Our hire depots and dealers serve small contractors and farms that lay water pipe, drains and cable where a full excavator is too dear or too heavy to bring in. We want a towable hydraulic backhoe with its own petrol engine and a seat for the operator.

1. Dig a trench 300 to 400 mm wide and at least 1.75 m deep.
2. Reach at least 2.3 m from the swing axis at ground level. Tip spoil with at least 1.2 m clear under the teeth. Swing through at least 90 degrees in all.
3. Give at least 7 kN at the teeth in the arm's best position.
4. Move any arm joint from end to end in 3.5 s or less.
5. Use a general-purpose petrol engine of no more than 7.5 kW, which our dealers already service.
6. Carry an operator of up to 100 kg.
7. Tow behind a pickup on a 50.8 mm (2 in) ball, 380 to 450 mm above the ground, with at least 4% of the machine's mass on the ball. Farm tracks and short road moves, up to 30 km/h.
8. No wider than 2.0 m on tow, and no heavier than 500 kg with oil and fuel.
9. One person changes it between towing and digging in 15 minutes, without tools.
10. It lives outdoors in rain and mud.
11. Works cost no more than 3,500 euros each, at 1,000 machines a year.
12. The maker is a steel fabricator with a machine shop. There is no money for forging or drawing dies, and it can't make hydraulic components.

**Design reasoning**

**What the trench asks of the oil**

1. **Four cylinders of one size: 63 mm bore, 35 mm rod, 300 mm stroke.** At 16 MPa each pushes 3,117 mm² × 16 = 49.9 kN. The dipper's cylinder works on a 193 mm lever, and the teeth are at most 702 + 494 = 1,196 mm from the dipper's pivot. That gives 8.0 kN at the teeth. A 50 mm bore would give 5.1 kN and fail. One catalogue size also helps the price.

2. **A 6 cm³ pump on a 6.7 kW engine.** At 3,600 rpm it delivers about 21 l/min, so a full stroke of 0.94 l takes 2.7 s. A 4 cm³ pump needs 3.9 s, which is too slow. An 8 cm³ pump needs 28.8 l/min × 16 MPa = 7.7 kW, more than the engine limit. Ours takes 5.8 kW in the oil, or about 6.4 kW at the shaft with 90% efficiency. Little is left over.

**One frame, two stances**

3. **Legs that change places.** The arm is heavy, so on tow the wheels must stand near the kingpin, about 98 mm in front of it. A fixed axle there would leave only about 0.5 m between spades and wheels when digging, with seat and engine overhanging behind. So the wheel legs move to rear sockets for digging, and the base grows to about 1.7 m. Hydraulic stabilisers would add two cylinders, two valve spools and their hoses, and lose on cost. Ring pins and spring clips need no tools.

4. **Legs of 80 x 80 tube in 90 x 90 x 4 sockets, with 6 mm walls in the outriggers and 4 mm in the wheel legs.** This leaves 2 mm of play. If one outrigger carries machine and operator, 5.3 kN acts 0.87 m beyond the socket: 4.6 kN m on 38 cm³ is 121 MPa, in S355. If it also holds the whole 8 kN dig, 4 kN of that acts sideways and adds up to 92 MPa at the tube's corners. The 8 kN dig is more than that weight, so the machine can drag or lift before a cylinder stalls. Pointed spades grip the ground. Low down, the bucket's side can hit an outrigger's foot at about 36 degrees of swing, where the swing cylinder has a 125 mm lever: 49.9 kN × 125 mm = 6.2 kN m, or 5.3 kN at 1.17 m from the kingpin. It acts on a 1.03 m lever about the socket's mouth. Counted double as a sudden load, that is 10.9 kN m sideways. With the weight's 4.6 kN m it makes 408 MPa, so the 6 mm walls would still yield; 4 mm walls, with 28 cm³, would see 554 MPa.

5. **A second pin hole in the front sockets.** It sets the wheels 39 mm further from the coupler. In the digging holes the ball would carry about 10 kg less.

**Oil inside the backbone**

6. **The spine is an 80 x 120 x 5 tube and also the tank.** Spine, seat post and sump hold about 12.7 l, over half a minute of pump flow. A 60 x 100 x 5 spine would hold only 6.2 l. A separate tank would need its own box, brackets and coating. The boom's cylinder puts 49.9 kN × 0.18 m = 9.0 kN m into the frame; on the full section of 60 cm³ that is 150 MPa.

**The arm and its kingpin**

7. **Boom of two mitred 80 x 120 x 5 tubes; dipper of 100 x 80 x 6.** The boom's foot and tip are 1,414 mm apart. Its cylinder lies above the foot, so retracting lifts. The bucket turns 131 degrees through a four-bar linkage.

8. **One swing cylinder on a side lever.** It turns the bracket 50 degrees each way in 263 mm of stroke; a second cylinder is not needed. At the end of the swing it puts 49.9 × 98 / 82 = 60 kN on a welded stop. A 10 mm bulkhead between the stops braces the tank's walls, and ribs carry load to the gussets. A doubler ties the foot of the kingpin's sleeve to the front beam.

9. **A closed swing bracket.** The lever's pin is 172 mm off centre, so the near 20 mm cheek takes up to 96 kN at its foot. A web joins both cheeks, the lever and the cross plates against this twist.

10. **Pins of 42CrMo4.** Where a clevis holds a lug, its 24 mm pin sees 57 MPa in shear but about 305 MPa in bending. Pins held outside their clevis, such as the swing cylinder's anchor pin, bend more. The boom's foot, the dipper and the kingpin have greased 38 mm pins.

**Engine and road wheels**

11. **Engine on four rubber buffers.** At 210 N/mm each under 30 kg they bounce at 27 Hz, well below the 60 Hz of full speed. The pump hangs on the engine, so the shafts move together. One bore through the welded mount centres both.

12. **Rubber torsion axles with nearly plumb arms.** The machine stands on these wheels to dig, so soft springs would make it rock. The price is only about 10 mm of give on the road.

**How the shop makes it**

- Spine, beams, sockets, legs, boom and dipper: sawn tube, drilled where needed and welded in jigs. The boom's noses are also milled.
- Cheeks, lugs, links and ears: laser-cut S355. Pin holes are cut small, then reamed, in line after welding where two plates of one weldment share a pin.
- Seat plate, skid, spades and axle housings: laser-cut S235, bent on the brake. The bucket's shell is S355, rolled.
- Teeth, wear strip and swing lever: 450 HB plate, preheated for welding.
- Bosses, sleeves, pins and spindles: turned. Hubs: sand cast, then turned, which needs only a pattern and a core box.
- Steel weldments are powder coated with bores and threads masked; pins are zinc plated.
- Bought: engine, pump, valve, cylinders, hoses, burst sleeves, filters, buffers, coupling, wheels, bearings, seat, coupler, chains, warning plate, light board and fasteners.

**Order of assembly**

1. Weld the bulkhead into the spine's open nose, then sleeve, caps and doubler, then the rest of the frame. Leak test and coat.
2. Fit strainer, suction flange, gauge and plugs; bolt on the swing cylinder's anchor.
3. Join engine, mount and pump, and set them on the buffers.
4. Build axles and wheels on their legs; pin all four legs.
5. Pin on bracket, boom, dipper, bucket and links, then the cylinders.
6. Fit valve and warning plate, return filter, seat, hoses in their sleeves, coupler and chains. Fill, bleed and grease.

**Against the brief**

- Trench: met; bucket 355 mm wide, depth 1,268 + 1,192 − 470 = 1,990 mm.
- Reach: met, about 2,640 mm at ground level. Tipping height: met, about 1,420 mm. Swing: met with the arm raised, 100 degrees; low down it can hit an outrigger near each end.
- Force: the cylinder gives 8.0 kN by calculation, before friction. Whether weight and spades hold the machine against it is to be tested.
- Speed: met by pump flow, 2.7 s, except for lowering the boom, which is to be tested because a restrictor slows it.
- Engine: met, 6.7 kW.
- Operator: met at rest, 981 N against the 1,000 N that the seat is laid out for; jolts while digging are to be tested. A sudden load counts double, 2 × 981 = 1,962 N. If one side's two seat bolts take it all, 981 N × 70 mm on a 112 mm width of the 6 mm seat plate (672 mm³) is 102 MPa, in S235; the post sees less.
- Ball: size met. Height met: with the frame level on tow the ball's centre is at about 495 mm, and tilting the coupler down by 1.5 to 4 degrees brings it to 450 to 380 mm. Load met by estimate: 27 kg of 444 kg at 450 mm, where 4% is 18 kg. Wheel legs 50 mm shorter would leave about 16 kg there and miss; these set the wheels 43 mm further from the coupler, which adds 444 × 43 / 1,691 = 11 kg. The ball load is still to be weighed with an empty fuel tank and the light board on.
- Tracks and 30 km/h: to be tested, with so little spring travel. For road moves a clip-on light board with its plug comes with each machine, at some cost.
- Width: met, about 1,810 mm. Mass: met, about 410 kg without hydraulic hoses, oil and fuel, and an estimated 444 kg with them. Outriggers of 8 mm will add about 9 kg; the arm's thicker plate and tube must still be worked out within the 47 kg then left.
- Changeover time and outdoor life: to be tested.
- Cost: not costed; bought parts and shop hours must be added up against the 3,500 euros before release. Like cylinders, pinned legs, the spine as tank and stock sections serve it.

Weak spots, with the misses among them still open:

- At full stall, small spots at the sleeve's mouth and at weld toes on the near cheek, cross beam and horn are expected to pass yield. Weld life under repeated stalls must be tested. A crack there could drop the arm, so this is a miss. Still to be worked out are the thicker plate and tube, and the ribs at the foot of the horn, which must still fit its 22 mm clevis gaps, that bring these spots below yield, at some weight.
- Boom and bucket can hit an outrigger near full swing. The blow could bend the leg and tip the operator. The 6 mm walls are a miss, as by the sum they would yield. Walls of 8 mm, with 46 cm³, would see 337 MPa, but are still to be put in. A moving arm may hit harder than the sum allows, so the outriggers must also be proved by low swings into them. A plate at the levers tells him to lift the arm first.
- A 40 mm stop tube leaves the bucket's cylinder 260 mm of stroke.
- Some hose bends are tight, and one dipper hose has only about 17 mm to spare. At 160 bar one could burst beside the operator, so burst sleeves cover them where they pass the seat. The bends themselves are a miss: longer runs that keep the maker's least bend radius are still to be worked out.
- The engine will rock at slow idle.
- The lower boom tube's top wall runs out to a thin edge at its milled nose.

The model that follows has neither the stronger weld spots, nor the longer hose runs, nor the 8 mm outriggers yet. All three guard people and hold up its release, as does the proof of the outriggers. The burst sleeves and the light board aren't in the model yet either.

design.py (build123d, millimetres) builds the pieces and their assembly, and ends with product, the parts list, where each made piece names the folder of its shop programs. Part 1 of 3:

FILE: design.py
"""Towable backhoe with a 9 hp petrol engine, set up for digging. The kingpin stands at x = y = 0."""
from math import asin, atan2, cos, degrees, radians, sin, sqrt, tan

from build123d import *


# Stock: box sections are (width, height, wall, corner radius)
S355, S235, PIN_STEEL, WEAR_STEEL = "structural steel S355", "mild steel S235", "alloy steel 42CrMo4", "wear steel 450 HB"
IRON, ALUMINIUM, OIL_RUBBER, SPRING_RUBBER = "ductile iron", "aluminium 5052-H32", "rubber NBR", "rubber NR"
MAIN_TUBE = (80, 120, 5, 7.5)
BEAM_TUBE = (100, 80, 4, 6)
DIPPER_TUBE = (100, 80, 6, 9)
LEG_TUBE = (80, 80, 4, 6)
OUTRIGGER_TUBE = (80, 80, 6, 9)  # thicker, as the low arm can hit it
SOCKET_TUBE = (90, 90, 4, 6)
TONGUE_TUBE = (50, 50, 4, 6)
PIPE_D, PIPE_WALL = 76, 4
CAP_T, SHEET_T, DECK_T, PLATE_T, EAR_T, LUG_T = 5, 6, 8, 10, 15, 20
RIVET_HOLE, M6_HOLE, M8_HOLE, M10_HOLE, M12_HOLE = 4.2, 6.6, 9, 11, 13

# Pins and their bushes
PIN_D, PIN_HEAD, PIVOT_D, PIVOT_HEAD = 24, 30, 38, 48
PIN_PLAY, END_PLAY, WASHER_PLAY, HEAD_H, WASHER_T, SPLIT_D, PIN_TAIL = 0.3, 0.5, 0.7, 8, 4, 5, 10
NIPPLE_D, GREASE_DEPTH, GREASE_CROSS, GREASE_HOLE = 8, 54, 47, 4  # grease way
BUSH_D, SLEEVE_D, BOSS_D, BOSS_L, SHORT_BOSS_L = 40, 50, 56, 30, 18
FORK_HALF, LINK_HALF = 50, 62  # inside faces of the cheeks; of the side links and bucket ears
LOCK_D, LOCK_HOLE, LOCK_X, LOCK_L, LOCK_RING_H, LOCK_CLIPS = 19, 20, 85, 50, 13, (8, 42)  # swing lock

# Cylinders: 63 bore, 35 rod, 49.9 kN at 160 bar
BORE, ROD_D, STROKE, CLOSED, PISTON_L = 63, 35, 300, 528, 50
STOP_TUBE = 40  # ends the bucket cylinder's stroke before the bucket meets the dipper
CAP_SIZE, CAP_L, CAP_X, TIE_PITCH, CLEVIS_W, CLEVIS_R = 92, 25, 50, 70, 62, 25
HEAD_X = CAP_X + CAP_L + STROKE + PISTON_L
PORTS_X = (CAP_X + CAP_L / 2, HEAD_X + CAP_L / 2)
PORT_D, PORT_DEPTH, ELBOW_H, HOSE_END_L, HOSE_D = 16.66, 13, 22, 70, 19  # ports G 3/8

# Frame: the spine and the seat post are the oil tank, 13 litres
SPINE_START, SPINE_END, SPINE_LOW = -35, 1345, 480
SPINE_HALF, SPINE_TOP, SPINE_Z = MAIN_TUBE[0] / 2, SPINE_LOW + MAIN_TUBE[1], SPINE_LOW + MAIN_TUBE[1] / 2
BEAMS_X, BEAM_HALF, BEAM_Z = (198, 822), 325, SPINE_LOW - BEAM_TUBE[1] / 2
SPLAY, DROOP, SOCKET_L, SOCKET_PIN, UPRIGHT_L = 30, 5, 200, 40, 78
TOW_PIN = 85  # for towing, the wheel legs are pinned here in the front sockets, so that the coupler carries weight
GUSSET_X, GUSSET_L, GUSSET_H = 160, 160, 110
FLOOR_X, FLOOR_HALF = (238, 805), (272, 83)
TREAD_X, TREAD_Y, TREAD_T, TREAD_PITCH, RIB_L, RIB_W, RIB_H = (255, 490), 92, 2, 42, 24, 3, 2
POST_X, POST_LEAN, WEB_L = 408, 19, 250
SEAT_Z, SEAT_PLATE_X, SEAT_PLATE_L, SEAT_PLATE_W, FLANGE_L, FLANGE_ANGLE, SEAT_BEND_R = 849, 367, 467, 230, 135, 34, 8
POST_L = (SEAT_Z - SPINE_TOP) / cos(radians(POST_LEAN))
SEAT_BOLTS = [(x, y) for x in (225, 425) for y in (-75, 75)]
VALVE_BOLTS, VALVE_TAIL = [(-35, -92), (-35, 92)], 26
SIGN_W, SIGN_H, SIGN_T = 210, 50, 1  # warning plate at the levers
GAUGE_HOLES, GAUGE_D, GAUGE_PITCH, GAUGE_PAD_T = (103, 230), 12, 1.25, 12  # up the post, 127 apart
BREATHER_AT, BREATHER_THREAD = 240, (9.73, 0.907)  # R 1/8; vents the air above the oil in the post
FILLER_X, FILLER_D, FILLER_WALL, FILLER_IN, FILLER_STUB, FILLER_R, FILLER_L, FILLER_LEAN = 708, 33.7, 3.2, 25, 51, 51, 385, 30
FILLER_THREAD = (33.25, 2.309, 18)  # R 1 pipe thread
FILTER_X, FILTER_D, FILTER_PITCH, FILTER_HOLE, OIL_HOLE, FILLER_HOLE = 285, 36, 1.5, 38, 30, 34  # holes in the tank
SUMP_X, SUMP_Z, SUMP_NEAR, SUMP_FAR = 1008, 450, 62, 50
SUCTION_D, SUCTION_PCD, SUCTION_BORE, GASKET_T, GASKET_SET = 115, 97, 56, 2, 1.6
SPIGOT_D, SPIGOT_L, BARB_D, BARB_L, BARB_BORE = 70, 22, 25, 35, 19
RETURN_BARB = BARB_BORE + 0.4  # the return hose is stretched over its barbs
STRAINER_THREAD, DRAIN_THREAD, DRAIN_DROP = (26.44, 1.814), (13.16, 1.337), 20  # G 3/4 and G 1/4
TONGUE_X, TONGUE_L, TONGUE_Z = 1200, 340, SPINE_LOW - TONGUE_TUBE[1] / 2
HANDLE_X, HANDLE_D, HANDLE_L, CHAIN_X, CHAIN_SPACER, COUPLER_BOLTS_X = 1340, 20, 350, 1372, 18, (1436, 1497)
SKID_X, SKID_L, SKID_H, SKID_W, SKID_R = 1345, 90, 48, 50, 8

# Engine and pump
ENGINE_X, SHAFT_Z, SHAFT_D, SHAFT_L, PUMP_SHAFT_D = 1030, 125, 25, 50, 18
ENGINE_BOLTS = [(x, y) for x in (60, 156) for y in (-78, 118)]
DECK_MARGIN, FOOT_T = 30, 16.5
BUFFER_D, BUFFER_H, BUFFER_PLATE, BUFFER_STUD, BUFFER_NUT = 30, 20, 2, 20, 7  # rubber buffers of 210 N/mm: engine and pump, 30 kg, bounce on the four at 27 Hz
MOUNT_D, MOUNT_L, MOUNT_IN, ENGINE_FLANGE, ENGINE_SCREWS = 90, 80, 7, 116, (90, 90)  # the tube reaches MOUNT_IN into each flange
PILOT_D, PILOT_PLAY, PILOT_H = 80, 0.08, 7  # the pilots of engine and pump centre in the tube's one bore
PUMP_FLANGE, PUMP_SCREWS = (120, 110), (100, 72)  # four-bolt flange of a group 2 gear pump
PUMP_PORT, HUB_L, JAW_L, COUPLING_D = 36, 25, 13, 54

# Outriggers and wheel legs
THIGH_L, SHIN_L, LEG_BEND = 520, 620, 22  # both outriggers are alike, and their spades stand level
SHIN_SLOPE = DROOP + LEG_BEND
FOOT_W, FOOT_L, FOOT_R, FOOT_HOLE, FOOT_HOLE_AT, SPADE_L, SPADE_TIP = 245, 155, 12, 18, 35, 200, 4
WHEEL_LEG_L, AXLE_X, AXLE_Y, AXLE_L, AXLE_W = 512, 1083, 525, 280, 136
AXLE_BOLT_X, AXLE_BOLTS_Y = 54, (122, 48)
AXLE_BOLTS = [(s * AXLE_BOLT_X, s * y) for s in (-1, 1) for y in (-AXLE_BOLTS_Y[0], -AXLE_BOLTS_Y[1], AXLE_BOLTS_Y[0])]
HOUSING_IN, HOUSING_T, HOUSING_R, SQUARE, RUBBER_D, RUBBER_AT, KEEPER_D = 64, 4, 4, 40, 26, 21.5, 72  # the rods are squeezed by a fifth
LEG_PLAY = SOCKET_TUBE[1] - LEG_TUBE[1] - 2 * SOCKET_TUBE[2]
LEG_COCK = degrees(atan2(LEG_PLAY, SOCKET_L))  # the load cocks each leg in its socket, until it bears at both ends
AXLE_TOP = BEAM_Z - LEG_TUBE[1] / 2 - SHEET_T
AXLE_Z = AXLE_TOP - HOUSING_IN / 2
WHEEL_X, WHEEL_R, WHEEL_MID, ARM_T, ARM_GAP = 1099, 203, 96, 25, 3
RUBBER_L = AXLE_L + 2 * ARM_GAP
ARM_Y = AXLE_Y + RUBBER_L / 2 + ARM_T
SPINDLE_D, SPINDLE_L, SPINDLE_SEAL, SPINDLE_THREAD, SPINDLE_PITCH, SPINDLE_PIN, SPINDLE_HOLE = 40, 184, 35, 20, 1.5, 176, 4
BEARING_BORE, BEARING_OD, BEARING_W, BEARING_BACKS = 25, 52, 16.25, (66, 154)  # 30205
HUB_ENDS, HUB_D, HUB_BORE, HUB_FACE, HUB_FLANGE_D, HUB_FLANGE_T, WHEEL_PCD, DISC_T = (56, 166), 66, 44, 112, 130, 12, 100, 4
WHEEL_THREAD = (12, 1.5)

# Swing bracket and its cylinder; places in the side view are (x, z)
BOOM_PIVOT, BOOM_RAM_PIN, TRAVEL_PIN = (-122, 470), (-98, 648), (-230, 489)
WINDOW_X, WINDOW_Z, CHEEK_BACK, CROSS_FRONT = -48, (465, 615), 41, -60
LEVER_TOP, LEVER_X, LEVER_PIN, ANCHOR_PIN = 337, (CROSS_FRONT - PLATE_T, -8), (-15, -172), (655, -95)
SWING_Z, CHEEK_OUT = LEVER_TOP - LUG_T / 2, FORK_HALF + LUG_T
SWING, STOP_SIZE, STOP_L, STOP_Z, STOP_RIB_END = 50, 35, 45, 552, 20
STOP_X = WINDOW_X * cos(radians(SWING)) + CHEEK_OUT * sin(radians(SWING))
STOP_RIB_L = GUSSET_X - SHEET_T / 2 - STOP_X - STOP_SIZE
BULKHEAD_PLAY, BULKHEAD_CORNER, DOUBLER_R = 0.6, 10, 8
ANCHOR_X, ANCHOR_PLATE, ANCHOR_BOLTS, ANCHOR_L, ANCHOR_HOLE, ANCHOR_VENT = 696, (148, 170), (112, 126), 166, 12.2, 24

# Boom: places are in the frame of its knee, x toward the foot
LOWER_L, UPPER_L, BOOM_RISE, BOOM_BEND, NOSE_R, NOSE_TAPER, FOOT_TAPER = 725, 695, 51.5, 11, 42, 25, 150
LIFT_PIN, CROWD_PIN, LUG_R, LUG_FOOT, KNEE_HALF, KNEE_H = (80, 148), (-55, 136), 28, (-98, 122), 80, 108

# Dipper: places are from its pivot, y up along the tube
DIPPER_LEAN, DIPPER_X, DIPPER_TOP, DIPPER_LOW = 11, -95, 37, -727
HORN_PIN, CURL_PIN, LINK_Y, BUCKET_Y = (-94, 168), (-195, 72), -600, -695
ROD_PIN, LINK_PIN, LINK_KNEE, SIDE_LINK_R = (-168, -45), (-182, -102), (-155, -24), 29  # from the side link's pivot

# Bucket: places are from its pivot, y up along its back
BUCKET_LEAN, BUCKET_W, SHELL_T, BACK_X, BACK_TOP, BACK_L, SHELL_R, WRAP, FLOOR_L = 7.5, 355, 5, 65, 18, 155, 122, 147, 293
EAR_PIN, EAR_R, ANGLE_SIZE, ANGLE_T, ANGLE_L, ANGLE_Y = (11, -160), 38, 80, 6, 330, -85
TOOTH_W, TOOTH_L, TOOTH_OUT, TOOTH_Y, BEVEL, BEVEL_LAND = 55, 150, 65, 144, 25, 2
STRIP_L, STRIP_BACK, STRIP_LAND = 80, 8, 5  # wear strip under the lip
APEX_X = BACK_X - (ANGLE_SIZE + ANGLE_T) / sqrt(2)

LOW, HIGH = (Align.CENTER, Align.CENTER, Align.MIN), (Align.CENTER, Align.CENTER, Align.MAX)
CUT = Mode.SUBTRACT


def side(x, z, angle=0):
    """A frame in the side view: its z axis points to the near side."""
    return Pos(x, 0, z) * Rot(90, 0, 0) * Rot(0, 0, angle)


def at(frame, *point):
    return (frame * Pos(*point)).position


def way(frame, *direction):
    return at(frame, *direction) - frame.position


def polar(r, angle, x=0, y=0):
    return x + r * cos(radians(angle)), y + r * sin(radians(angle))


def grid(dx, dy):
    return [(x * dx / 2, y * dy / 2) for x in (-1, 1) for y in (-1, 1)]


KNEE = side(*polar(-LOWER_L, -BOOM_RISE, *BOOM_PIVOT), BOOM_BEND / 2 - BOOM_RISE)
BOOM_TIP = at(KNEE, *polar(-UPPER_L, BOOM_BEND / 2))
DIPPER = side(BOOM_TIP.X, BOOM_TIP.Z, -DIPPER_LEAN)
SIDE_LINK = DIPPER * Pos(DIPPER_X, LINK_Y) * Rot(0, 0, DIPPER_LEAN)
BUCKET = DIPPER * Pos(DIPPER_X, BUCKET_Y) * Rot(0, 0, DIPPER_LEAN - BUCKET_LEAN)
LINK_L = (at(BUCKET, *EAR_PIN) - at(SIDE_LINK, *LINK_PIN)).length
FLANGE = Pos(0, 0, SHEET_T + SEAT_BEND_R) * Rot(0, FLANGE_ANGLE, 0) * Pos(0, 0, -SHEET_T - SEAT_BEND_R)
GRIPS = {"Clevis pin": CLEVIS_W, "Anchor pin": CLEVIS_W + 2 + 2 * EAR_T, "Long pin": 2 * CHEEK_OUT, "Link pin": 2 * (LINK_HALF + LUG_T),
         "Bucket pin": 2 * (LINK_HALF + EAR_T + SHORT_BOSS_L), "Pivot pin": 2 * (FORK_HALF + BOSS_L), "Kingpin": WINDOW_Z[1] - WINDOW_Z[0] + 2 * LUG_T}
SPLIT_AT = WASHER_PLAY + WASHER_T + SPLIT_D / 2  # from the far face to the split pin


def belt(*circles):
    """The outline that runs anticlockwise round circles (x, y, r): r < 0 is a hollow, and without r it is a corner."""
    wheels = [(Vector(c[:2]), sum(c[2:])) for c in circles]
    runs = []
    for (a, ra), (b, rb) in zip(wheels, wheels[1:] + wheels[:1]):
        along = (b - a).normalized().rotate(Axis.Z, degrees(asin((ra - rb) / (b - a).length)))
        out = Vector(along.Y, -along.X)
        runs.append((a + out * ra, b + out * rb, along))
    with BuildSketch() as outline:
        with BuildLine():
            for (a, b, along), (c, _, _) in zip(runs, runs[1:] + runs[:1]):
                Line(a, b)
                if (c - b).length > 0.01:
                    TangentArc(b, c, tangent=along)
        make_face()
    return outline.sketch


def plate(outline, thickness, *holes):
    """A flat piece on z = 0; each of holes is (diameter, places)."""
    with BuildPart() as part:
        with BuildSketch():
            add(outline)
            for d, places in holes:
                with Locations(*places):
                    Circle(d / 2, mode=CUT)
        extrude(amount=thickness)
    return part.part


def box_tube(section, start, end, mitres=(0, 0), bevels=(0, 0)):
    """Box section along x; a mitre leans its end across the width, a bevel across the height."""
    w, h, wall, r = section
    with BuildPart() as tube:
        with BuildSketch(Plane.YZ.offset(start - h)):
            RectangleRounded(w, h, r)
            RectangleRounded(w - 2 * wall, h - 2 * wall, r - wall, mode=CUT)
        extrude(amount=end - start + 2 * h)
        for x, mitre, bevel, keep in zip((start, end), mitres, bevels, (Keep.TOP, Keep.BOTTOM)):
            split(bisect_by=Plane((x, 0, 0), z_dir=(1, -tan(radians(mitre)), -tan(radians(bevel)))), keep=keep)
    return tube.part


def drilled(blank, *holes):
    """Each of holes is (diameter, where it starts, direction, depth)."""
    with BuildPart() as part:
        add(blank)
        for d, start, direction, depth in holes:
            with Locations(Plane(start, z_dir=direction)):
                Cylinder(d / 2, depth, align=LOW, mode=CUT)
    return part.part


def turned(*profile):
    """A piece round the z axis, from its half section (r, z)."""
    with BuildPart() as part:
        with BuildSketch(Plane.XZ):
            Polygon(*profile, align=None)
        revolve(axis=Axis.Z)
    return part.part


def bush(outside, bore, length, edge=0.5):
    with BuildPart() as part:
        Cylinder(outside / 2, length, align=LOW)
        Hole(bore / 2)
        if edge:
            chamfer(part.edges().filter_by(GeomType.CIRCLE), edge)
    return part.part


X, Y, Z = Vector(1, 0, 0), Vector(0, 1, 0), Vector(0, 0, 1)


# ---- Frame
def make_spine():
    half, wall = MAIN_TUBE[1] / 2, MAIN_TUBE[2]
    return drilled(box_tube(MAIN_TUBE, SPINE_START, SPINE_END),
                   (BOSS_D, (0, 0, half), -Z, 2 * half),
                   (FILTER_HOLE, (FILTER_X, 0, half), -Z, wall),
                   (OIL_HOLE, (POST_X, 0, half), -Z, wall),  # into the seat post
                   (OIL_HOLE, (SUMP_X, 0, -half), Z, wall),  # into the sump
                   (FILLER_HOLE, (FILLER_X, -SPINE_HALF, 0), Y, wall))


def make_spine_cap():
    return plate(RectangleRounded(MAIN_TUBE[1] - 4, MAIN_TUBE[0] - 4, MAIN_TUBE[3] - 2), CAP_T)


def make_kingpin_sleeve():
    return bush(BOSS_D, PIVOT_D, WINDOW_Z[1] - WINDOW_Z[0] - 2 * END_PLAY)


def make_doubler():  # lies under the spine's nose and ties the foot of the kingpin's sleeve to the cross beam
    front, back, y = SPINE_START - CAP_T + DOUBLER_R, BEAMS_X[0] - BEAM_TUBE[0] / 2, SPINE_HALF - DOUBLER_R
    return plate(belt((front, y, DOUBLER_R), (front, -y, DOUBLER_R), (back, -SPINE_HALF), (back, SPINE_HALF)), PLATE_T, (BOSS_D + 0.4, [(0, 0)]))


def make_bulkhead():  # braces the spine's walls between the swing stops; oil and air pass its cut corners
    w, h, wall, _ = MAIN_TUBE
    with BuildPart() as bulkhead:
        with BuildSketch() as outline:
            Rectangle(h - 2 * wall - BULKHEAD_PLAY, w - 2 * wall - BULKHEAD_PLAY)
            chamfer(outline.vertices(), BULKHEAD_CORNER)
        extrude(amount=PLATE_T)
    return bulkhead.part


def make_swing_stop():
    with BuildPart() as stop:
        Box(STOP_SIZE, STOP_SIZE, STOP_L, align=LOW)
    return stop.part


def make_stop_rib():
    return plate(belt((0, 0), (STOP_RIB_L, 0), (STOP_RIB_L, STOP_RIB_END), (0, STOP_L)), EAR_T)


def make_lock_ring():
    return drilled(bush(PIN_HEAD, LOCK_HOLE, LOCK_RING_H, 0), (SPLIT_D, (-PIN_HEAD, 0, LOCK_CLIPS[0]), X, 2 * PIN_HEAD))


def make_filter_boss():
    return plate(Circle(BOSS_D / 2), EAR_T, (FILTER_D, [(0, 0)]))


def make_cross_beam():
    return box_tube(BEAM_TUBE, -BEAM_HALF, BEAM_HALF, mitres=(-SPLAY, SPLAY))


def pin_hole(section, x):
    return LOCK_HOLE, (x, 0, section[1] / 2), -Z, section[1]


def make_socket():
    return drilled(box_tube(SOCKET_TUBE, 0, SOCKET_L), pin_hole(SOCKET_TUBE, SOCKET_PIN))


def make_front_socket():
    return drilled(make_socket(), pin_hole(SOCKET_TUBE, TOW_PIN))


def make_upright_socket():
    return drilled(box_tube(SOCKET_TUBE, 0, UPRIGHT_L), pin_hole(SOCKET_TUBE, SOCKET_PIN))


def make_gusset():
    return plate(belt((0, 10), (10, 0), (GUSSET_L, 0), (GUSSET_L, 6), (6, GUSSET_H), (0, GUSSET_H)), SHEET_T)


def floor_edge(x):
    return FLOOR_HALF[0] + (FLOOR_HALF[1] - FLOOR_HALF[0]) * (x - FLOOR_X[0]) / (FLOOR_X[1] - FLOOR_X[0])


TREAD_CORNERS = [(TREAD_X[0], TREAD_Y), (TREAD_X[1], TREAD_Y), *[(x, round(floor_edge(x)) - 4) for x in TREAD_X[::-1]]]
TREAD_RIVETS = [(x + dx, y + dy) for (x, y), (dx, dy) in zip(TREAD_CORNERS, [(10, 10), (-10, 10), (-10, -8), (10, -15)])]
TREAD_RIBS = [(x, y, 45 if (i + j) % 2 else -45) for i in range(5) for j in range(4)
              for x, y in [(TREAD_X[0] + 34 + i * TREAD_PITCH, TREAD_Y + 28 + j * TREAD_PITCH * 0.8)] if y < floor_edge(x) - 24]


def make_foot_plate():
    outline = belt((FLOOR_X[0], SPINE_HALF), (FLOOR_X[1], SPINE_HALF), (FLOOR_X[1], FLOOR_HALF[1]), (FLOOR_X[0], FLOOR_HALF[0]))
    return plate(outline, SHEET_T, (M12_HOLE, [(ANCHOR_X + x, y) for x, y in grid(*ANCHOR_BOLTS) if y > 0]), (RIVET_HOLE, TREAD_RIVETS))


def tread(hand):
    """Anti-skid plate with embossed ribs."""
    with BuildPart() as part:
        add(plate(belt(*[(x, hand * y) for x, y in TREAD_CORNERS[::hand]]), TREAD_T, (RIVET_HOLE, [(x, hand * y) for x, y in TREAD_RIVETS])))
        for z, mode in ((TREAD_T, Mode.ADD), (0, CUT)):
            with BuildSketch(Plane.XY.offset(z)):
                with Locations(*[Location((x, hand * y), angle) for x, y, angle in TREAD_RIBS]):
                    RectangleRounded(RIB_L + 2 * RIB_H, RIB_W + 2 * RIB_H, RIB_H + 1)
            extrude(amount=RIB_H, taper=45, mode=mode)
    return part.part


def make_near_tread():
    return tread(-1)


def make_far_tread():
    return tread(1)

def make_seat_post():
    return drilled(box_tube(MAIN_TUBE, 0, POST_L, bevels=(-POST_LEAN, -POST_LEAN)), *[(M12_HOLE, (x, -SPINE_HALF, 0), Y, MAIN_TUBE[2]) for x in GAUGE_HOLES],
                   (BREATHER_THREAD[0], (BREATHER_AT, SPINE_HALF, 0), -Y, MAIN_TUBE[2]))


GAUGE_SPAN = GAUGE_HOLES[1] - GAUGE_HOLES[0]
GAUGE_BOLTS = [(-GAUGE_SPAN / 2, 0), (GAUGE_SPAN / 2, 0)]
GAUGE_OUTLINE = RectangleRounded(GAUGE_SPAN + 40, 38, 8)


def make_gauge_pad():
    return plate(GAUGE_OUTLINE, GAUGE_PAD_T, (GAUGE_D, GAUGE_BOLTS))


def make_seat_web():
    h = SEAT_Z - SPINE_TOP
    lean = h * tan(radians(POST_LEAN))
    return plate(belt((0, 0), (WEB_L, 0), (WEB_L + lean, h), (lean, h)), PLATE_T)


def make_seat_plate():
    centre = (0, SHEET_T + SEAT_BEND_R)
    lip = [(p.X, p.Z) for p in (at(FLANGE, -FLANGE_L, 0, z) for z in (SHEET_T, 0))]
    with BuildPart() as part:
        with BuildSketch(Plane.XZ):
            add(belt((SEAT_PLATE_L, 0), (SEAT_PLATE_L, SHEET_T), (*centre, -SEAT_BEND_R), *lip, (*centre, SEAT_BEND_R + SHEET_T)))
        extrude(amount=SEAT_PLATE_W / 2, both=True)
        with Locations(*SEAT_BOLTS):
            Hole(M8_HOLE / 2)
        with Locations((VALVE_TAIL, 0), *[FLANGE * Pos(*p) for p in VALVE_BOLTS]):
            Hole(M10_HOLE / 2, 2 * SHEET_T)
    return part.part

def make_filler_pipe():
    with BuildPart() as pipe:
        with BuildLine() as path:
            FilletPolyline((0, 0), (FILLER_STUB + FILLER_R, 0), (FILLER_STUB + FILLER_R, FILLER_R + FILLER_L), radius=FILLER_R)
        with BuildSketch(Plane.YZ):
            Circle(FILLER_D / 2)
            Circle(FILLER_D / 2 - FILLER_WALL, mode=CUT)
        sweep(path=path.line)
        with BuildSketch(Plane(path.line @ 1, z_dir=Y)):  # the threaded end
            Circle(FILLER_D)
            Circle(FILLER_THREAD[0] / 2, mode=CUT)
        extrude(amount=-FILLER_THREAD[2], mode=CUT)
    return pipe.part


def make_sump():
    """Lies across under the spine; the milled flat opens its wall to the hole there."""
    with BuildPart() as sump:
        add(bush(PIPE_D, PIPE_D - 2 * PIPE_WALL, SUMP_NEAR + SUMP_FAR, 0))
        with Locations((0, SPINE_LOW - SUMP_Z, SUMP_FAR)):
            Box(PIPE_D, PIPE_D, 2 * SPINE_HALF, align=(Align.CENTER, Align.MIN, Align.CENTER), mode=CUT)
    return sump.part


def make_sump_cap():
    return plate(Circle(PIPE_D / 2 - 2), PLATE_T, (DRAIN_THREAD[0], [(0, -DRAIN_DROP)]))


SUCTION_BOLTS = [polar(SUCTION_PCD / 2, a) for a in range(0, 360, 60)]


def make_sump_ring():
    return plate(Circle(SUCTION_D / 2), PLATE_T, (SUCTION_BORE, [(0, 0)]), (6, SUCTION_BOLTS))


def make_gasket():
    return plate(Circle(SUCTION_D / 2), GASKET_T, (SUCTION_BORE, [(0, 0)]), (M6_HOLE, SUCTION_BOLTS))


def make_suction_flange():
    return plate(Circle(SUCTION_D / 2), DECK_T, (SUCTION_BORE, [(0, 0)]), (M6_HOLE, SUCTION_BOLTS))


BEAD = [(BARB_D / 2 + dr, SPIGOT_L + BARB_L - back) for dr, back in ((0, 10), (0.8, 7), (0.8, 5), (-1, 0))]  # keeps the hose on
SPIGOT_PROFILE = [(SPIGOT_D / 2, 0), (SPIGOT_D / 2, SPIGOT_L - 2), (SPIGOT_D / 2 - 2, SPIGOT_L), (BARB_D / 2, SPIGOT_L), *BEAD]
STRAINER_DEPTH, STRAINER_CORE = 14, 25


def make_suction_spigot():
    return drilled(turned((0, 0), *SPIGOT_PROFILE, (0, SPIGOT_L + BARB_L)), (BARB_BORE, (0, 0, 0), Z, SPIGOT_L + BARB_L),
                   (STRAINER_CORE, (0, 0, 0), Z, STRAINER_DEPTH + 3), (STRAINER_THREAD[0], (0, 0, 0), Z, STRAINER_DEPTH))


def make_engine_deck():
    (x0, y0), (x1, y1) = ENGINE_BOLTS[0], ENGINE_BOLTS[-1]
    r = 8
    m = DECK_MARGIN - r
    return plate(belt((x0 - m, y0 - m, r), (x1 + m, y0 - m, r), (x1 + m, y1 + m, r), (x0 - m, y1 + m, r)), DECK_T, (M8_HOLE, ENGINE_BOLTS))


TONGUE_HOLES = [(HANDLE_D, (x - TONGUE_X, -TONGUE_TUBE[0] / 2, 0), Y, TONGUE_TUBE[0]) for x in (HANDLE_X, CHAIN_X, *COUPLER_BOLTS_X)]


def make_tongue():
    return drilled(box_tube(TONGUE_TUBE, 0, TONGUE_L), *TONGUE_HOLES)


def make_crush_sleeve():  # welded into the tongue and dressed flush; the bolts clamp on it
    return bush(HANDLE_D, M12_HOLE, TONGUE_TUBE[0], 0)


def make_handle():
    with BuildPart() as handle:
        Cylinder(HANDLE_D / 2, HANDLE_L)
    return handle.part


def make_skid():
    x, z, t = SKID_L / 2 - SHEET_T - SKID_R, SHEET_T + SKID_R, SHEET_T
    with BuildPart() as skid:
        with BuildSketch(Plane.XZ):
            add(belt((x, z, z), (x + z, SKID_H), (x + z - t, SKID_H), (x, z, -SKID_R), (-x, z, -SKID_R), (t - x - z, SKID_H), (-x - z, SKID_H), (-x, z, z)))
        extrude(amount=SKID_W / 2, both=True)
    return skid.part


# ---- Anchor of the swing cylinder
def make_anchor_plate():  # one is welded on the post and one under the spine
    return plate(RectangleRounded(*ANCHOR_PLATE, 8), LUG_T, (ANCHOR_HOLE, grid(*ANCHOR_BOLTS)), (ANCHOR_VENT, [(0, 0)]))


def make_anchor_post():
    return box_tube(MAIN_TUBE, 0, ANCHOR_L)


def make_anchor_lug():
    x, y = ANCHOR_X - ANCHOR_PIN[0], -SPINE_HALF - ANCHOR_PIN[1]
    half = MAIN_TUBE[1] / 2 - MAIN_TUBE[3]
    return plate(belt((-24, -24, 6), (30, -24, 6), (x + half, y), (x - half, y), (-24, 20, 6)), EAR_T, (PIN_D, [(0, 0)]))


# ---- Pump mount: faced and bored through after welding
def make_engine_flange():
    return plate(RectangleRounded(ENGINE_FLANGE, ENGINE_FLANGE, 13), DECK_T, (MOUNT_D + 0.4, [(0, 0)]), (M8_HOLE, grid(*ENGINE_SCREWS)))


def make_mount_tube():
    return bush(MOUNT_D, PILOT_D, MOUNT_L + 2 * MOUNT_IN, 0)


def make_pump_flange():
    return plate(RectangleRounded(*PUMP_FLANGE, 12), DECK_T, (MOUNT_D + 0.4, [(0, 0)]), (8, grid(*PUMP_SCREWS)))


# ---- Outriggers
def make_outrigger_thigh():
    return drilled(box_tube(OUTRIGGER_TUBE, 0, THIGH_L, bevels=(0, LEG_BEND / 2)), pin_hole(OUTRIGGER_TUBE, SOCKET_PIN))


def make_outrigger_shin():
    return box_tube(OUTRIGGER_TUBE, 0, SHIN_L, bevels=(-LEG_BEND / 2, -SHIN_SLOPE))


SPADE = [(0, -FOOT_W / 2), (SPADE_L - SPADE_TIP, 0, SPADE_TIP), (0, FOOT_W / 2)]


def make_outrigger_foot():
    """The spade lies along +x, and the foot is bent up from its root."""
    out = FOOT_R + PLATE_T
    with BuildPart() as foot:
        with BuildSketch(Plane.XZ):
            with BuildLine():
                FilletPolyline((0, 0), (-out, 0), (-out, out + FOOT_L), radius=out - 1e-3)
                FilletPolyline((0, PLATE_T), (-FOOT_R, PLATE_T), (-FOOT_R, out + FOOT_L), radius=FOOT_R - 1e-3)
                Line((0, 0), (0, PLATE_T))
                Line((-out, out + FOOT_L), (-FOOT_R, out + FOOT_L))
            make_face()
        extrude(amount=FOOT_W / 2, both=True)
        add(plate(belt(*SPADE), PLATE_T))
        with Locations(Plane.YZ * Pos(0, out + FOOT_L - FOOT_HOLE_AT)):
            Hole(FOOT_HOLE / 2)
    return foot.part


# ---- Wheel legs and rubber torsion axles
def make_wheel_leg():
    return drilled(box_tube(LEG_TUBE, 0, WHEEL_LEG_L, mitres=(0, -SPLAY)), pin_hole(LEG_TUBE, SOCKET_PIN))


def make_axle_plate():
    return plate(RectangleRounded(AXLE_W, AXLE_L, 8), SHEET_T, (M10_HOLE, AXLE_BOLTS))


HOUSING_HOLES = [p for y in AXLE_BOLTS_Y for p in grid(2 * AXLE_BOLT_X, 2 * y)]  # either hand


def make_axle_housing():
    t, r, top = HOUSING_T, HOUSING_R, HOUSING_T + HOUSING_IN
    floor, brim = (HOUSING_IN / 2 - r, t + r), (HOUSING_IN / 2 + t + r, top - t - r)
    half = [(*floor, r + t), (*brim, -r), (AXLE_W / 2, top - t), (AXLE_W / 2, top), (*brim, r + t), (*floor, -r)]
    with BuildPart() as housing:
        with BuildSketch(Plane.XZ):
            add(belt(*half, *[(-c[0], *c[1:]) for c in half[::-1]]))
        extrude(amount=AXLE_L / 2, both=True)
        with Locations(*HOUSING_HOLES):
            Hole(M10_HOLE / 2)
    return housing.part


def make_rubber_rod():  # drawn round, as cut, and without the slide strips between rods and housing
    with BuildPart() as rod:
        Cylinder(RUBBER_D / 2, RUBBER_L)
    return rod.part


def make_axle_shaft():
    with BuildPart() as shaft:
        Box(SQUARE, SQUARE, RUBBER_L + ARM_T, align=HIGH)
    return shaft.part


def make_axle_keeper():  # stops the shaft from walking out of its housing
    return plate(Circle(KEEPER_D / 2), SHEET_T)


def make_axle_arm():
    stub = (WHEEL_X - AXLE_X, WHEEL_R - AXLE_Z)
    with BuildPart() as arm:
        add(plate(belt((0, 0, 42), (*stub, 36)), ARM_T, (SPINDLE_D + 0.4, [stub])))
        Box(SQUARE + 0.4, SQUARE + 0.4, ARM_T, rotation=(0, 0, 45), align=LOW, mode=CUT)  # the square stands on its corner, as between the rods
    return arm.part


SPINDLE_SEAT = BEARING_BORE / 2 - 0.01
SPINDLE_PROFILE = [(SPINDLE_D / 2, -ARM_T), (SPINDLE_D / 2, HUB_ENDS[0] - 8), (SPINDLE_SEAL / 2, HUB_ENDS[0] - 4), (SPINDLE_SEAL / 2, BEARING_BACKS[0] - 2), (SPINDLE_SEAL / 2 - 1, BEARING_BACKS[0]),
                   (SPINDLE_SEAT, BEARING_BACKS[0]), (SPINDLE_SEAT, BEARING_BACKS[1] - 3), (SPINDLE_SEAT - 1, BEARING_BACKS[1] - 2), (SPINDLE_THREAD / 2, BEARING_BACKS[1] - 2),
                   (SPINDLE_THREAD / 2, SPINDLE_L - 1.5), (SPINDLE_THREAD / 2 - 1.5, SPINDLE_L)]


def make_spindle():
    return drilled(turned((0, -ARM_T), *SPINDLE_PROFILE, (0, SPINDLE_L)), (SPINDLE_HOLE, (-SPINDLE_D, 0, SPINDLE_PIN), X, 2 * SPINDLE_D))


HUB_SEATS = (BEARING_BACKS[0] + BEARING_W, BEARING_BACKS[1] - BEARING_W)
HUB_BACK = HUB_FACE - HUB_FLANGE_T
HUB_OUTSIDE = [(HUB_D / 2 - 1, HUB_ENDS[0]), (HUB_D / 2, HUB_ENDS[0] + 1), (HUB_D / 2, HUB_BACK), (HUB_FLANGE_D / 2, HUB_BACK), (HUB_FLANGE_D / 2, HUB_FACE), (HUB_D / 2, HUB_FACE),
               (HUB_D / 2, HUB_ENDS[1] - 1), (HUB_D / 2 - 1, HUB_ENDS[1])]
CUP_SEAT = (BEARING_OD - 0.08) / 2  # press fit
HUB_INSIDE = [(CUP_SEAT + 1, HUB_ENDS[1]), (CUP_SEAT, HUB_ENDS[1] - 1), (CUP_SEAT, HUB_SEATS[1]), (HUB_BORE / 2, HUB_SEATS[1]), (HUB_BORE / 2, HUB_SEATS[0]),
              (CUP_SEAT, HUB_SEATS[0]), (CUP_SEAT, HUB_ENDS[0] + 1), (CUP_SEAT + 1, HUB_ENDS[0])]
WHEEL_BOLTS = [polar(WHEEL_PCD / 2, a) for a in range(0, 360, 90)]


def make_hub():
    return drilled(turned(*HUB_OUTSIDE, *HUB_INSIDE), *[(WHEEL_THREAD[0], (*p, HUB_FACE), -Z, HUB_FLANGE_T) for p in WHEEL_BOLTS])


# ---- Swing bracket
def make_swing_cheek():
    low, high = WINDOW_Z
    outline = belt((*BOOM_RAM_PIN, 38), (*TRAVEL_PIN, 27), (LEVER_X[0], LEVER_TOP), (LEVER_X[1], LEVER_TOP), (LEVER_X[1] + 8, 381, -8), (CHEEK_BACK - 6, 395, 6), (CHEEK_BACK, low),
                   (WINDOW_X + 6, low + 6, -6), (WINDOW_X + 6, high - 6, -6), (CHEEK_BACK, high), (CHEEK_BACK - 6, high + LUG_T + 2, 6))
    return plate(outline, LUG_T, (PIN_D, [BOOM_RAM_PIN, TRAVEL_PIN]), (BOSS_D + 0.4, [BOOM_PIVOT]))


def make_lower_cross_plate():
    outline = belt((CROSS_FRONT, -FORK_HALF), (CHEEK_BACK, -FORK_HALF), (CHEEK_BACK, FORK_HALF), (CROSS_FRONT, FORK_HALF))
    return plate(outline, LUG_T, (PIVOT_D, [(0, 0)]))


def make_upper_cross_plate():
    half = [(CROSS_FRONT, -FORK_HALF), (CHEEK_BACK, -FORK_HALF), (CHEEK_BACK + 8, -38, -8), (LOCK_X + 24, -24, 6)]
    return plate(belt(*half, *[(c[0], -c[1], *c[2:]) for c in half[::-1]]), LUG_T, (PIVOT_D, [(0, 0)]), (LOCK_HOLE, [(LOCK_X, 0)]))


def make_swing_web():  # joins the cheeks behind the boom's foot, from the lever to the upper cross plate
    return plate(Rectangle(WINDOW_Z[1] + LUG_T - LEVER_TOP, 2 * FORK_HALF, align=(Align.MIN, Align.CENTER)), PLATE_T)


def make_swing_lever():
    front, back = LEVER_X
    outline = belt((front, CHEEK_OUT), (front + 12, LEVER_PIN[1] - 18, 12), (*LEVER_PIN, 30), (back + 10, -117, -22), (back - 10, -CHEEK_OUT - 4, 10), (back, CHEEK_OUT))
    return plate(outline, LUG_T, (PIN_D, [LEVER_PIN]))


def make_pivot_boss():
    return bush(BOSS_D, PIVOT_D, BOSS_L)


def make_short_boss():
    return bush(BUSH_D, PIN_D, SHORT_BOSS_L)


# ---- Boom
def nose(taper):
    """Side view of a boom tube's end, about its pivot; x runs toward the knee."""
    h = MAIN_TUBE[1] / 2
    return [(taper, h), (0, 0, NOSE_R), (NOSE_TAPER, -h)]


def boom_tube(length, taper, bevel):
    h = MAIN_TUBE[1] / 2
    with BuildPart() as tube:
        add(box_tube(MAIN_TUBE, -NOSE_R - 1, length, bevels=(0, bevel)))
        with BuildSketch(Plane.XZ):
            add(belt(*nose(taper), (length + h, -h), (length + h, h)))
            Circle(SLEEVE_D / 2, mode=CUT)
        extrude(amount=SPINE_HALF, both=True, mode=Mode.INTERSECT)
    return tube.part


def make_lower_boom_tube():
    return boom_tube(LOWER_L, FOOT_TAPER, BOOM_BEND / 2)


def make_upper_boom_tube():
    return boom_tube(UPPER_L, NOSE_TAPER, BOOM_BEND / 2)


def along_boom(x, offset):
    """A point that lies offset above the middle line of the boom's tubes."""
    return x, offset / cos(radians(BOOM_BEND / 2)) - abs(x) * tan(radians(BOOM_BEND / 2))


def make_knee_plate():
    lower = [along_boom(x, -KNEE_H / 2 + 3) for x in (10 - KNEE_HALF, 0, KNEE_HALF - 10)]
    return plate(belt(*lower, *[along_boom(x, KNEE_H / 2 - 3) for x in (KNEE_HALF, 0, -KNEE_HALF)]), SHEET_T)


def make_boom_lug():
    foot = [along_boom(x, MAIN_TUBE[1] / 2) for x in (LUG_FOOT[0], 0, LUG_FOOT[1])]
    return plate(belt(*foot, (*LIFT_PIN, LUG_R), (*CROWD_PIN, LUG_R)), LUG_T, (PIN_D, [LIFT_PIN, CROWD_PIN]))


def make_boom_sleeve():
    return bush(SLEEVE_D, PIVOT_D, 2 * (FORK_HALF - END_PLAY))


# ---- Dipper and links
DIPPER_HOLES = [(BUSH_D, (x, -DIPPER_TUBE[0] / 2, 0), Y, DIPPER_TUBE[0]) for x in (LINK_Y, BUCKET_Y)]


def make_dipper_tube():
    return drilled(box_tube(DIPPER_TUBE, DIPPER_LOW, DIPPER_TOP), *DIPPER_HOLES)


DIPPER_FRONT, DIPPER_HEAD = DIPPER_X - DIPPER_TUBE[1] / 2, DIPPER_TOP + EAR_T


def make_dipper_cheek():
    outline = belt((DIPPER_FRONT + 6, DIPPER_HEAD), (DIPPER_FRONT + 16, -105, 10), (-72, -103, 12), (-4, -92, -22), (46, -50, 20), (58, DIPPER_HEAD - 6, 6))
    return plate(outline, EAR_T, (BOSS_D + 0.4, [(0, 0)]))


def make_dipper_cap():
    return plate(RectangleRounded(DIPPER_TUBE[1], DIPPER_TUBE[0], DIPPER_TUBE[3]), EAR_T)


def make_horn():
    outline = belt((DIPPER_FRONT, -60), (DIPPER_FRONT, DIPPER_HEAD), (DIPPER_X + 27, DIPPER_HEAD), (*HORN_PIN, LUG_R), (*CURL_PIN, LUG_R), (DIPPER_FRONT - 22, 27, -12), (DIPPER_FRONT - 10, -50))
    return plate(outline, LUG_T, (PIN_D, [HORN_PIN, CURL_PIN]))


def make_link_sleeve():
    return bush(BUSH_D, PIN_D, 2 * (LINK_HALF - END_PLAY))


def make_side_link():
    r, heel = SIDE_LINK_R, degrees(atan2(LINK_PIN[1] - ROD_PIN[1], LINK_PIN[0] - ROD_PIN[0]))
    toes = [(*polar((r - 5) * sqrt(2), heel + a, *LINK_PIN), 5) for a in (-45, 45)]
    return plate(belt((0, 0, r), (LINK_KNEE[0] - 26, LINK_KNEE[1] + 20, 5), *toes, (LINK_KNEE[0] + 34, LINK_KNEE[1] - 34, -10)), LUG_T, (PIN_D, [(0, 0), ROD_PIN, LINK_PIN]))


def make_link_boss():
    return bush(BUSH_D, PIN_D, LINK_HALF - CLEVIS_W / 2 - 1)


def make_link_web():
    with BuildPart() as web:
        with BuildSketch():
            with Locations((LINK_L / 2, 0)):
                Rectangle(LINK_L - BUSH_D / 2, BUSH_D - 6)
            with Locations((0, 0), (LINK_L, 0)):
                Circle(BUSH_D / 2, mode=CUT)
        extrude(amount=ARM_T)
    return web.part

# ---- Bucket: shell and sides have their origin where the floor leaves the curve, the floor along +x
SHELL_CENTRE = (BACK_X + SHELL_R, BACK_TOP - BACK_L)
SHELL = Pos(*SHELL_CENTRE) * Rot(0, 0, WRAP - 90) * Pos(0, -SHELL_R)
LIP_L = (SHELL_T - BEVEL_LAND) / tan(radians(BEVEL))


def back_edge(r):
    return polar(BACK_L, 180 - WRAP, *polar(r, 270 - WRAP, 0, SHELL_R))


def make_bucket_shell():
    inside = SHELL_R - SHELL_T
    with BuildPart() as shell:
        with BuildSketch(Plane.XZ):
            add(belt((FLOOR_L, 0), (FLOOR_L, BEVEL_LAND), (FLOOR_L - LIP_L, SHELL_T), (0, SHELL_R, -inside), back_edge(inside), back_edge(SHELL_R), (0, SHELL_R, SHELL_R)))
        extrude(amount=BUCKET_W / 2, both=True)
    return shell.part


def make_bucket_side():
    inside = SHELL_R - SHELL_T
    return plate(belt((FLOOR_L - LIP_L, SHELL_T), back_edge(inside), (0, SHELL_R, inside)), SHELL_T)


def make_bucket_angle():
    with BuildPart() as angle:
        with BuildSketch():
            Polygon((0, 0), (ANGLE_SIZE, 0), (ANGLE_SIZE, ANGLE_T), (ANGLE_T, ANGLE_T), (ANGLE_T, ANGLE_SIZE), (0, ANGLE_SIZE), align=None)
        extrude(amount=ANGLE_L / 2, both=True)
    return angle.part


def make_bucket_ear():
    reach = BACK_X - APEX_X
    with BuildPart() as ear:
        add(plate(belt((0, 0, EAR_R), (*EAR_PIN, EAR_R), (BACK_X + 20, SHELL_CENTRE[1] - 60), (BACK_X + 20, BACK_TOP - 8)), EAR_T, (PIN_D, [(0, 0), EAR_PIN])))
        with BuildSketch():  # it sits on the shell, over the angle
            add(belt((*SHELL_CENTRE, SHELL_R), (SHELL_CENTRE[0], BACK_TOP + SHELL_R, SHELL_R)))
            add(belt((APEX_X, ANGLE_Y), (BACK_X + 5, ANGLE_Y - reach - 5), (BACK_X + 5, ANGLE_Y + reach + 5)))
        extrude(amount=EAR_T, mode=CUT)
    return ear.part

def blade(outline, land):
    """Wear plate, bevelled to an edge at x = 0."""
    with BuildPart() as part:
        add(plate(outline, PLATE_T))
        split(bisect_by=Plane((0, 0, land), z_dir=(sin(radians(BEVEL)), 0, cos(radians(BEVEL)))), keep=Keep.BOTTOM)
    return part.part


def make_tooth():
    r = TOOTH_W / 2
    return blade(belt((-TOOTH_L, -r), (-r, 0, r), (-TOOTH_L, r)), BEVEL_LAND)


def make_wear_strip():
    half = TOOTH_Y - TOOTH_W / 2
    return blade(belt((-STRIP_L, -half), (0, -half), (0, half), (-STRIP_L, half)), STRIP_LAND)


# ---- Pins: the head bears on z = 0
def pin_profile(name):
    r, head = (PIVOT_D - PIN_PLAY, PIVOT_HEAD) if name in ("Pivot pin", "Kingpin") else (PIN_D - PIN_PLAY, PIN_HEAD)
    end = -GRIPS[name] - SPLIT_AT - PIN_TAIL
    return [(r / 2 - 2, end), (r / 2, end + 3), (r / 2, 0), (head / 2, 0), (head / 2, HEAD_H - 1), (head / 2 - 1, HEAD_H)]


def pin(name, *grease_way):
    profile = pin_profile(name)
    return drilled(turned((0, profile[0][1]), *profile, (0, HEAD_H)), (SPLIT_D, (-PIVOT_D, 0, -GRIPS[name] - SPLIT_AT), X, 2 * PIVOT_D), *grease_way)


def greased_pin(name):
    return pin(name, (NIPPLE_D, (0, 0, HEAD_H), -Z, 8), (NIPPLE_D - 1, (0, 0, HEAD_H), -Z, GREASE_DEPTH), (GREASE_HOLE, (0, 0, HEAD_H - GREASE_CROSS), X, PIVOT_D))


def make_clevis_pin():
    return pin("Clevis pin")


def make_anchor_pin():
    return pin("Anchor pin")


def make_long_pin():
    return pin("Long pin")


def make_link_pin():
    return pin("Link pin")


def make_bucket_pin():
    return pin("Bucket pin")


def make_pivot_pin():
    return greased_pin("Pivot pin")


def make_kingpin():
    return greased_pin("Kingpin")


LOCK_PROFILE = [(LOCK_D / 2 - 1.5, 0), (LOCK_D / 2, 1.5), (LOCK_D / 2, LOCK_L - 1.5), (LOCK_D / 2 - 1.5, LOCK_L)]


def make_swing_lock_pin():
    return drilled(turned((0, 0), *LOCK_PROFILE, (0, LOCK_L)), *[(SPLIT_D, (-LOCK_D, 0, z), X, 2 * LOCK_D) for z in LOCK_CLIPS])


# ---- Bought parts
HEXAGONS = {6: (10, 4), 8: (13, 5.3), 10: (16, 6.4), 12: (18, 7.5)}  # ISO 4017: across flats, height of the head
SPRING_WASHERS = {6: (11.8, 6.1, 1.6), 8: (14.8, 8.1, 2), 10: (18.1, 10.2, 2.2)}  # DIN 127 B, pressed flat: outside, bore, thickness


def hexagon(flats, height, z=0):
    with BuildPart() as part:
        with BuildSketch(Plane.XY.offset(z)):
            RegularPolygon(flats / 2, 6, major_radius=False)
        extrude(amount=height)
    return part.part


def block(x, y, z, r=0):
    """A box between the limits x, y and z, with its edges rounded."""
    with BuildPart() as part:
        with Locations([tuple(sum(v) / 2 for v in (x, y, z))]):
            Box(*(b - a for a, b in (x, y, z)))
        if r:
            fillet(part.edges(), r)
    return part.part


def rod(d, start, direction, length):
    return Solid.make_cylinder(d / 2, length, Plane(start, z_dir=direction))


def make_bolt(d, length):
    with BuildPart() as bolt:
        add(hexagon(*HEXAGONS[d]))
        Cylinder(d / 2, length, align=HIGH)
    return bolt.part


def make_wheel_bolt():
    r, end = WHEEL_THREAD[0] / 2, -DISC_T - HUB_FLANGE_T
    with BuildPart() as bolt:
        add([turned((0, end), (r, end), (r, -3), (r + 3, 2.2), (0, 2.2)), hexagon(19, 9, 2.2)])
    return bolt.part


def make_lock_nut(d):
    height = {8: 6.8, 10: 8.4, 12: 10.8}[d]
    with BuildPart() as nut:
        add(hexagon(HEXAGONS[d][0], height))
        Cylinder(HEXAGONS[d][0] / 2 - 0.6, height + 0.3 * d, align=LOW)
        Hole(d / 2)
    return nut.part


def make_rivet():
    grip = SHEET_T + TREAD_T
    return turned((0, 2.4), (2, 1.7), (3.5, 0), (2, 0), (2, -grip), (3.5, -grip), (2, -grip - 1.7), (0, -grip - 2.4))


def make_split_pin(pin_d, d):
    """Fitted along x through a pin whose axis is z, with its legs opened."""
    with BuildPart() as split_pin:
        add(rod(d, (-pin_d / 2 - d / 2, 0, 0), X, pin_d + 1.1 * d))
        with Locations((-pin_d / 2 - 0.9 * d, 0, 0)):
            Torus(0.7 * d, d / 4)
        for hand in (-1, 1):
            add(rod(d / 2, (pin_d / 2 + d / 4, 0, 0), (1, 6 * hand, 0), 2 * d))
    return split_pin.part


def make_r_clip(pin_d, d=4):
    grip, loop, bend, y = (pin_d + d) / 2 + 0.05, 2.4 * d, 2 * d, 3.6 * d
    x = sqrt((grip + bend) ** 2 - y ** 2)
    back = -x - sqrt((bend + loop) ** 2 - (y - loop) ** 2)
    f, g = loop / (loop + bend), grip / (grip + bend)
    with BuildPart() as clip:
        with BuildLine() as wire:
            run = Line((6 * d, 0), (back, 0))
            for point in ((back + f * (-x - back), loop + f * (y - loop)), (-g * x, g * y), (g * x, g * y), (x + 0.6 * bend, y - 0.8 * bend)):
                run = TangentArc(run @ 1, point, tangent=run % 1)
        with BuildSketch(Plane.YZ.offset(6 * d)):
            Circle(d / 2)
        sweep(path=wire.line)
    return clip.part


RING_PIN_CLIP, RING_Z = SOCKET_TUBE[1] + 3, 14


def make_ring_pin():
    r, end = LOCK_D / 2, -RING_PIN_CLIP - 14
    shank = turned((0, end), (r - 3, end), (r, end + 6), (r, 0), (16, 0), (16, 5), (r, 7), (r, 22), (0, 22))
    return drilled(shank, (SPLIT_D, (-LOCK_D, 0, -RING_PIN_CLIP), X, 2 * LOCK_D), (7.2, (-LOCK_D, 0, RING_Z), X, 2 * LOCK_D))


def make_pin_ring():
    with BuildPart() as ring:
        with BuildLine(Plane.XZ) as loop:
            FilletPolyline((-32, 0), (32, 0), (32, 32), (-32, 32), radius=15, close=True)
        with BuildSketch(Plane.YZ):
            Circle(3.5)
        sweep(path=loop.line)
    return ring.part


def make_grease_nipple():
    with BuildPart() as nipple:
        add(turned((0, -5.5), (4, -5.5), (4, 0), (3, 0), (3, 3), (2.5, 5), (3.25, 7), (3.25, 8), (1.6, 10.5), (0, 10.5)))
        add(hexagon(9, 3))
    return nipple.part


def clevis(x, toward, neck, throat):
    with BuildPart() as fork:
        add(Pos(x, 0, -CLEVIS_W / 2) * plate(belt((0, 0, CLEVIS_R), (toward * neck, -toward * CLEVIS_R), (toward * neck, toward * CLEVIS_R)), CLEVIS_W, (PIN_D, [(0, 0)])))
        with Locations((x, 0, 0)):
            Box(2 * throat, 2 * CLEVIS_R, LUG_T + 2, mode=CUT)
    return fork.part


def make_cylinder_barrel(ports):
    """Tie-rod cylinder along x, its pins along z."""
    with BuildPart() as barrel:
        for x in (CAP_X, HEAD_X):
            with BuildSketch(Plane.YZ.offset(x)):
                RectangleRounded(CAP_SIZE, CAP_SIZE, 10)
            extrude(amount=CAP_L)
        add([rod(BORE + 10, (CAP_X, 0, 0), X, HEAD_X - CAP_X), rod(56, (HEAD_X, 0, 0), X, CAP_L + 11), clevis(0, 1, CAP_X, 44)])
        for y, z in grid(TIE_PITCH, TIE_PITCH):
            add(rod(10, (CAP_X - 11, y, z), X, HEAD_X + CAP_L - CAP_X + 22))
            add([Pos(x, y, z) * Rot(0, 90, 0) * hexagon(16, 8) for x in (CAP_X - 8, HEAD_X + CAP_L)])
    mouths = [X * x + ports * CAP_SIZE / 2 for x in PORTS_X]
    return drilled(barrel.part, (BORE, (CAP_X + CAP_L, 0, 0), X, STROKE + PISTON_L), (ROD_D + 0.1, (HEAD_X, 0, 0), X, 2 * CAP_L),
                   *[(PORT_D, p, -ports, PORT_DEPTH) for p in mouths], *[(10, p, -ports, 27) for p in mouths],
                   *[(7, X * x + ports * 25, X * s, CAP_L) for x, s in zip(PORTS_X, (1, -1))])


def make_cylinder_rod(stop_tube=0):
    start = (CAP_X + CAP_L, 0, 0)
    with BuildPart() as part:
        add([rod(BORE - 0.1, start, X, PISTON_L), rod(ROD_D + 10, start, X, PISTON_L + stop_tube), rod(ROD_D, start, X, CLOSED - CAP_X - CAP_L - 56), clevis(CLOSED, -1, 65, 50)])
    return part.part


def ferrule():
    with BuildPart() as end:
        add([hexagon(22, 8), hexagon(22, 15, 11), rod(17, (0, 0, 0), Z, 32), rod(24, (0, 0, 30), Z, HOSE_END_L - 44)])
    return end.part


def make_hose_end():
    with BuildPart() as end:
        add([rod(PORT_D, (0, 0, 0), -Z, PORT_DEPTH - 1), ferrule()])
        Hole(4)
    return end.part


def make_hose_elbow():
    with BuildPart() as elbow:
        add([rod(PORT_D, (0, 0, 0), -Z, PORT_DEPTH - 1), hexagon(22, 7), block((-11, 14), (-10, 10), (6, ELBOW_H + 11), 3), Pos(14, 0, ELBOW_H) * Rot(0, 90, 0) * ferrule()])
    return drilled(elbow.part, (8, (0, 0, ELBOW_H), -Z, 2 * ELBOW_H), (9, (-6, 0, ELBOW_H), X, 2 * HOSE_END_L))


VALVE_H, VALVE_HALF = 62, 105
WORK_PORTS = [(x, y, -VALVE_H) for y in (60, 25, -10, -45) for x in (-108, -62)]
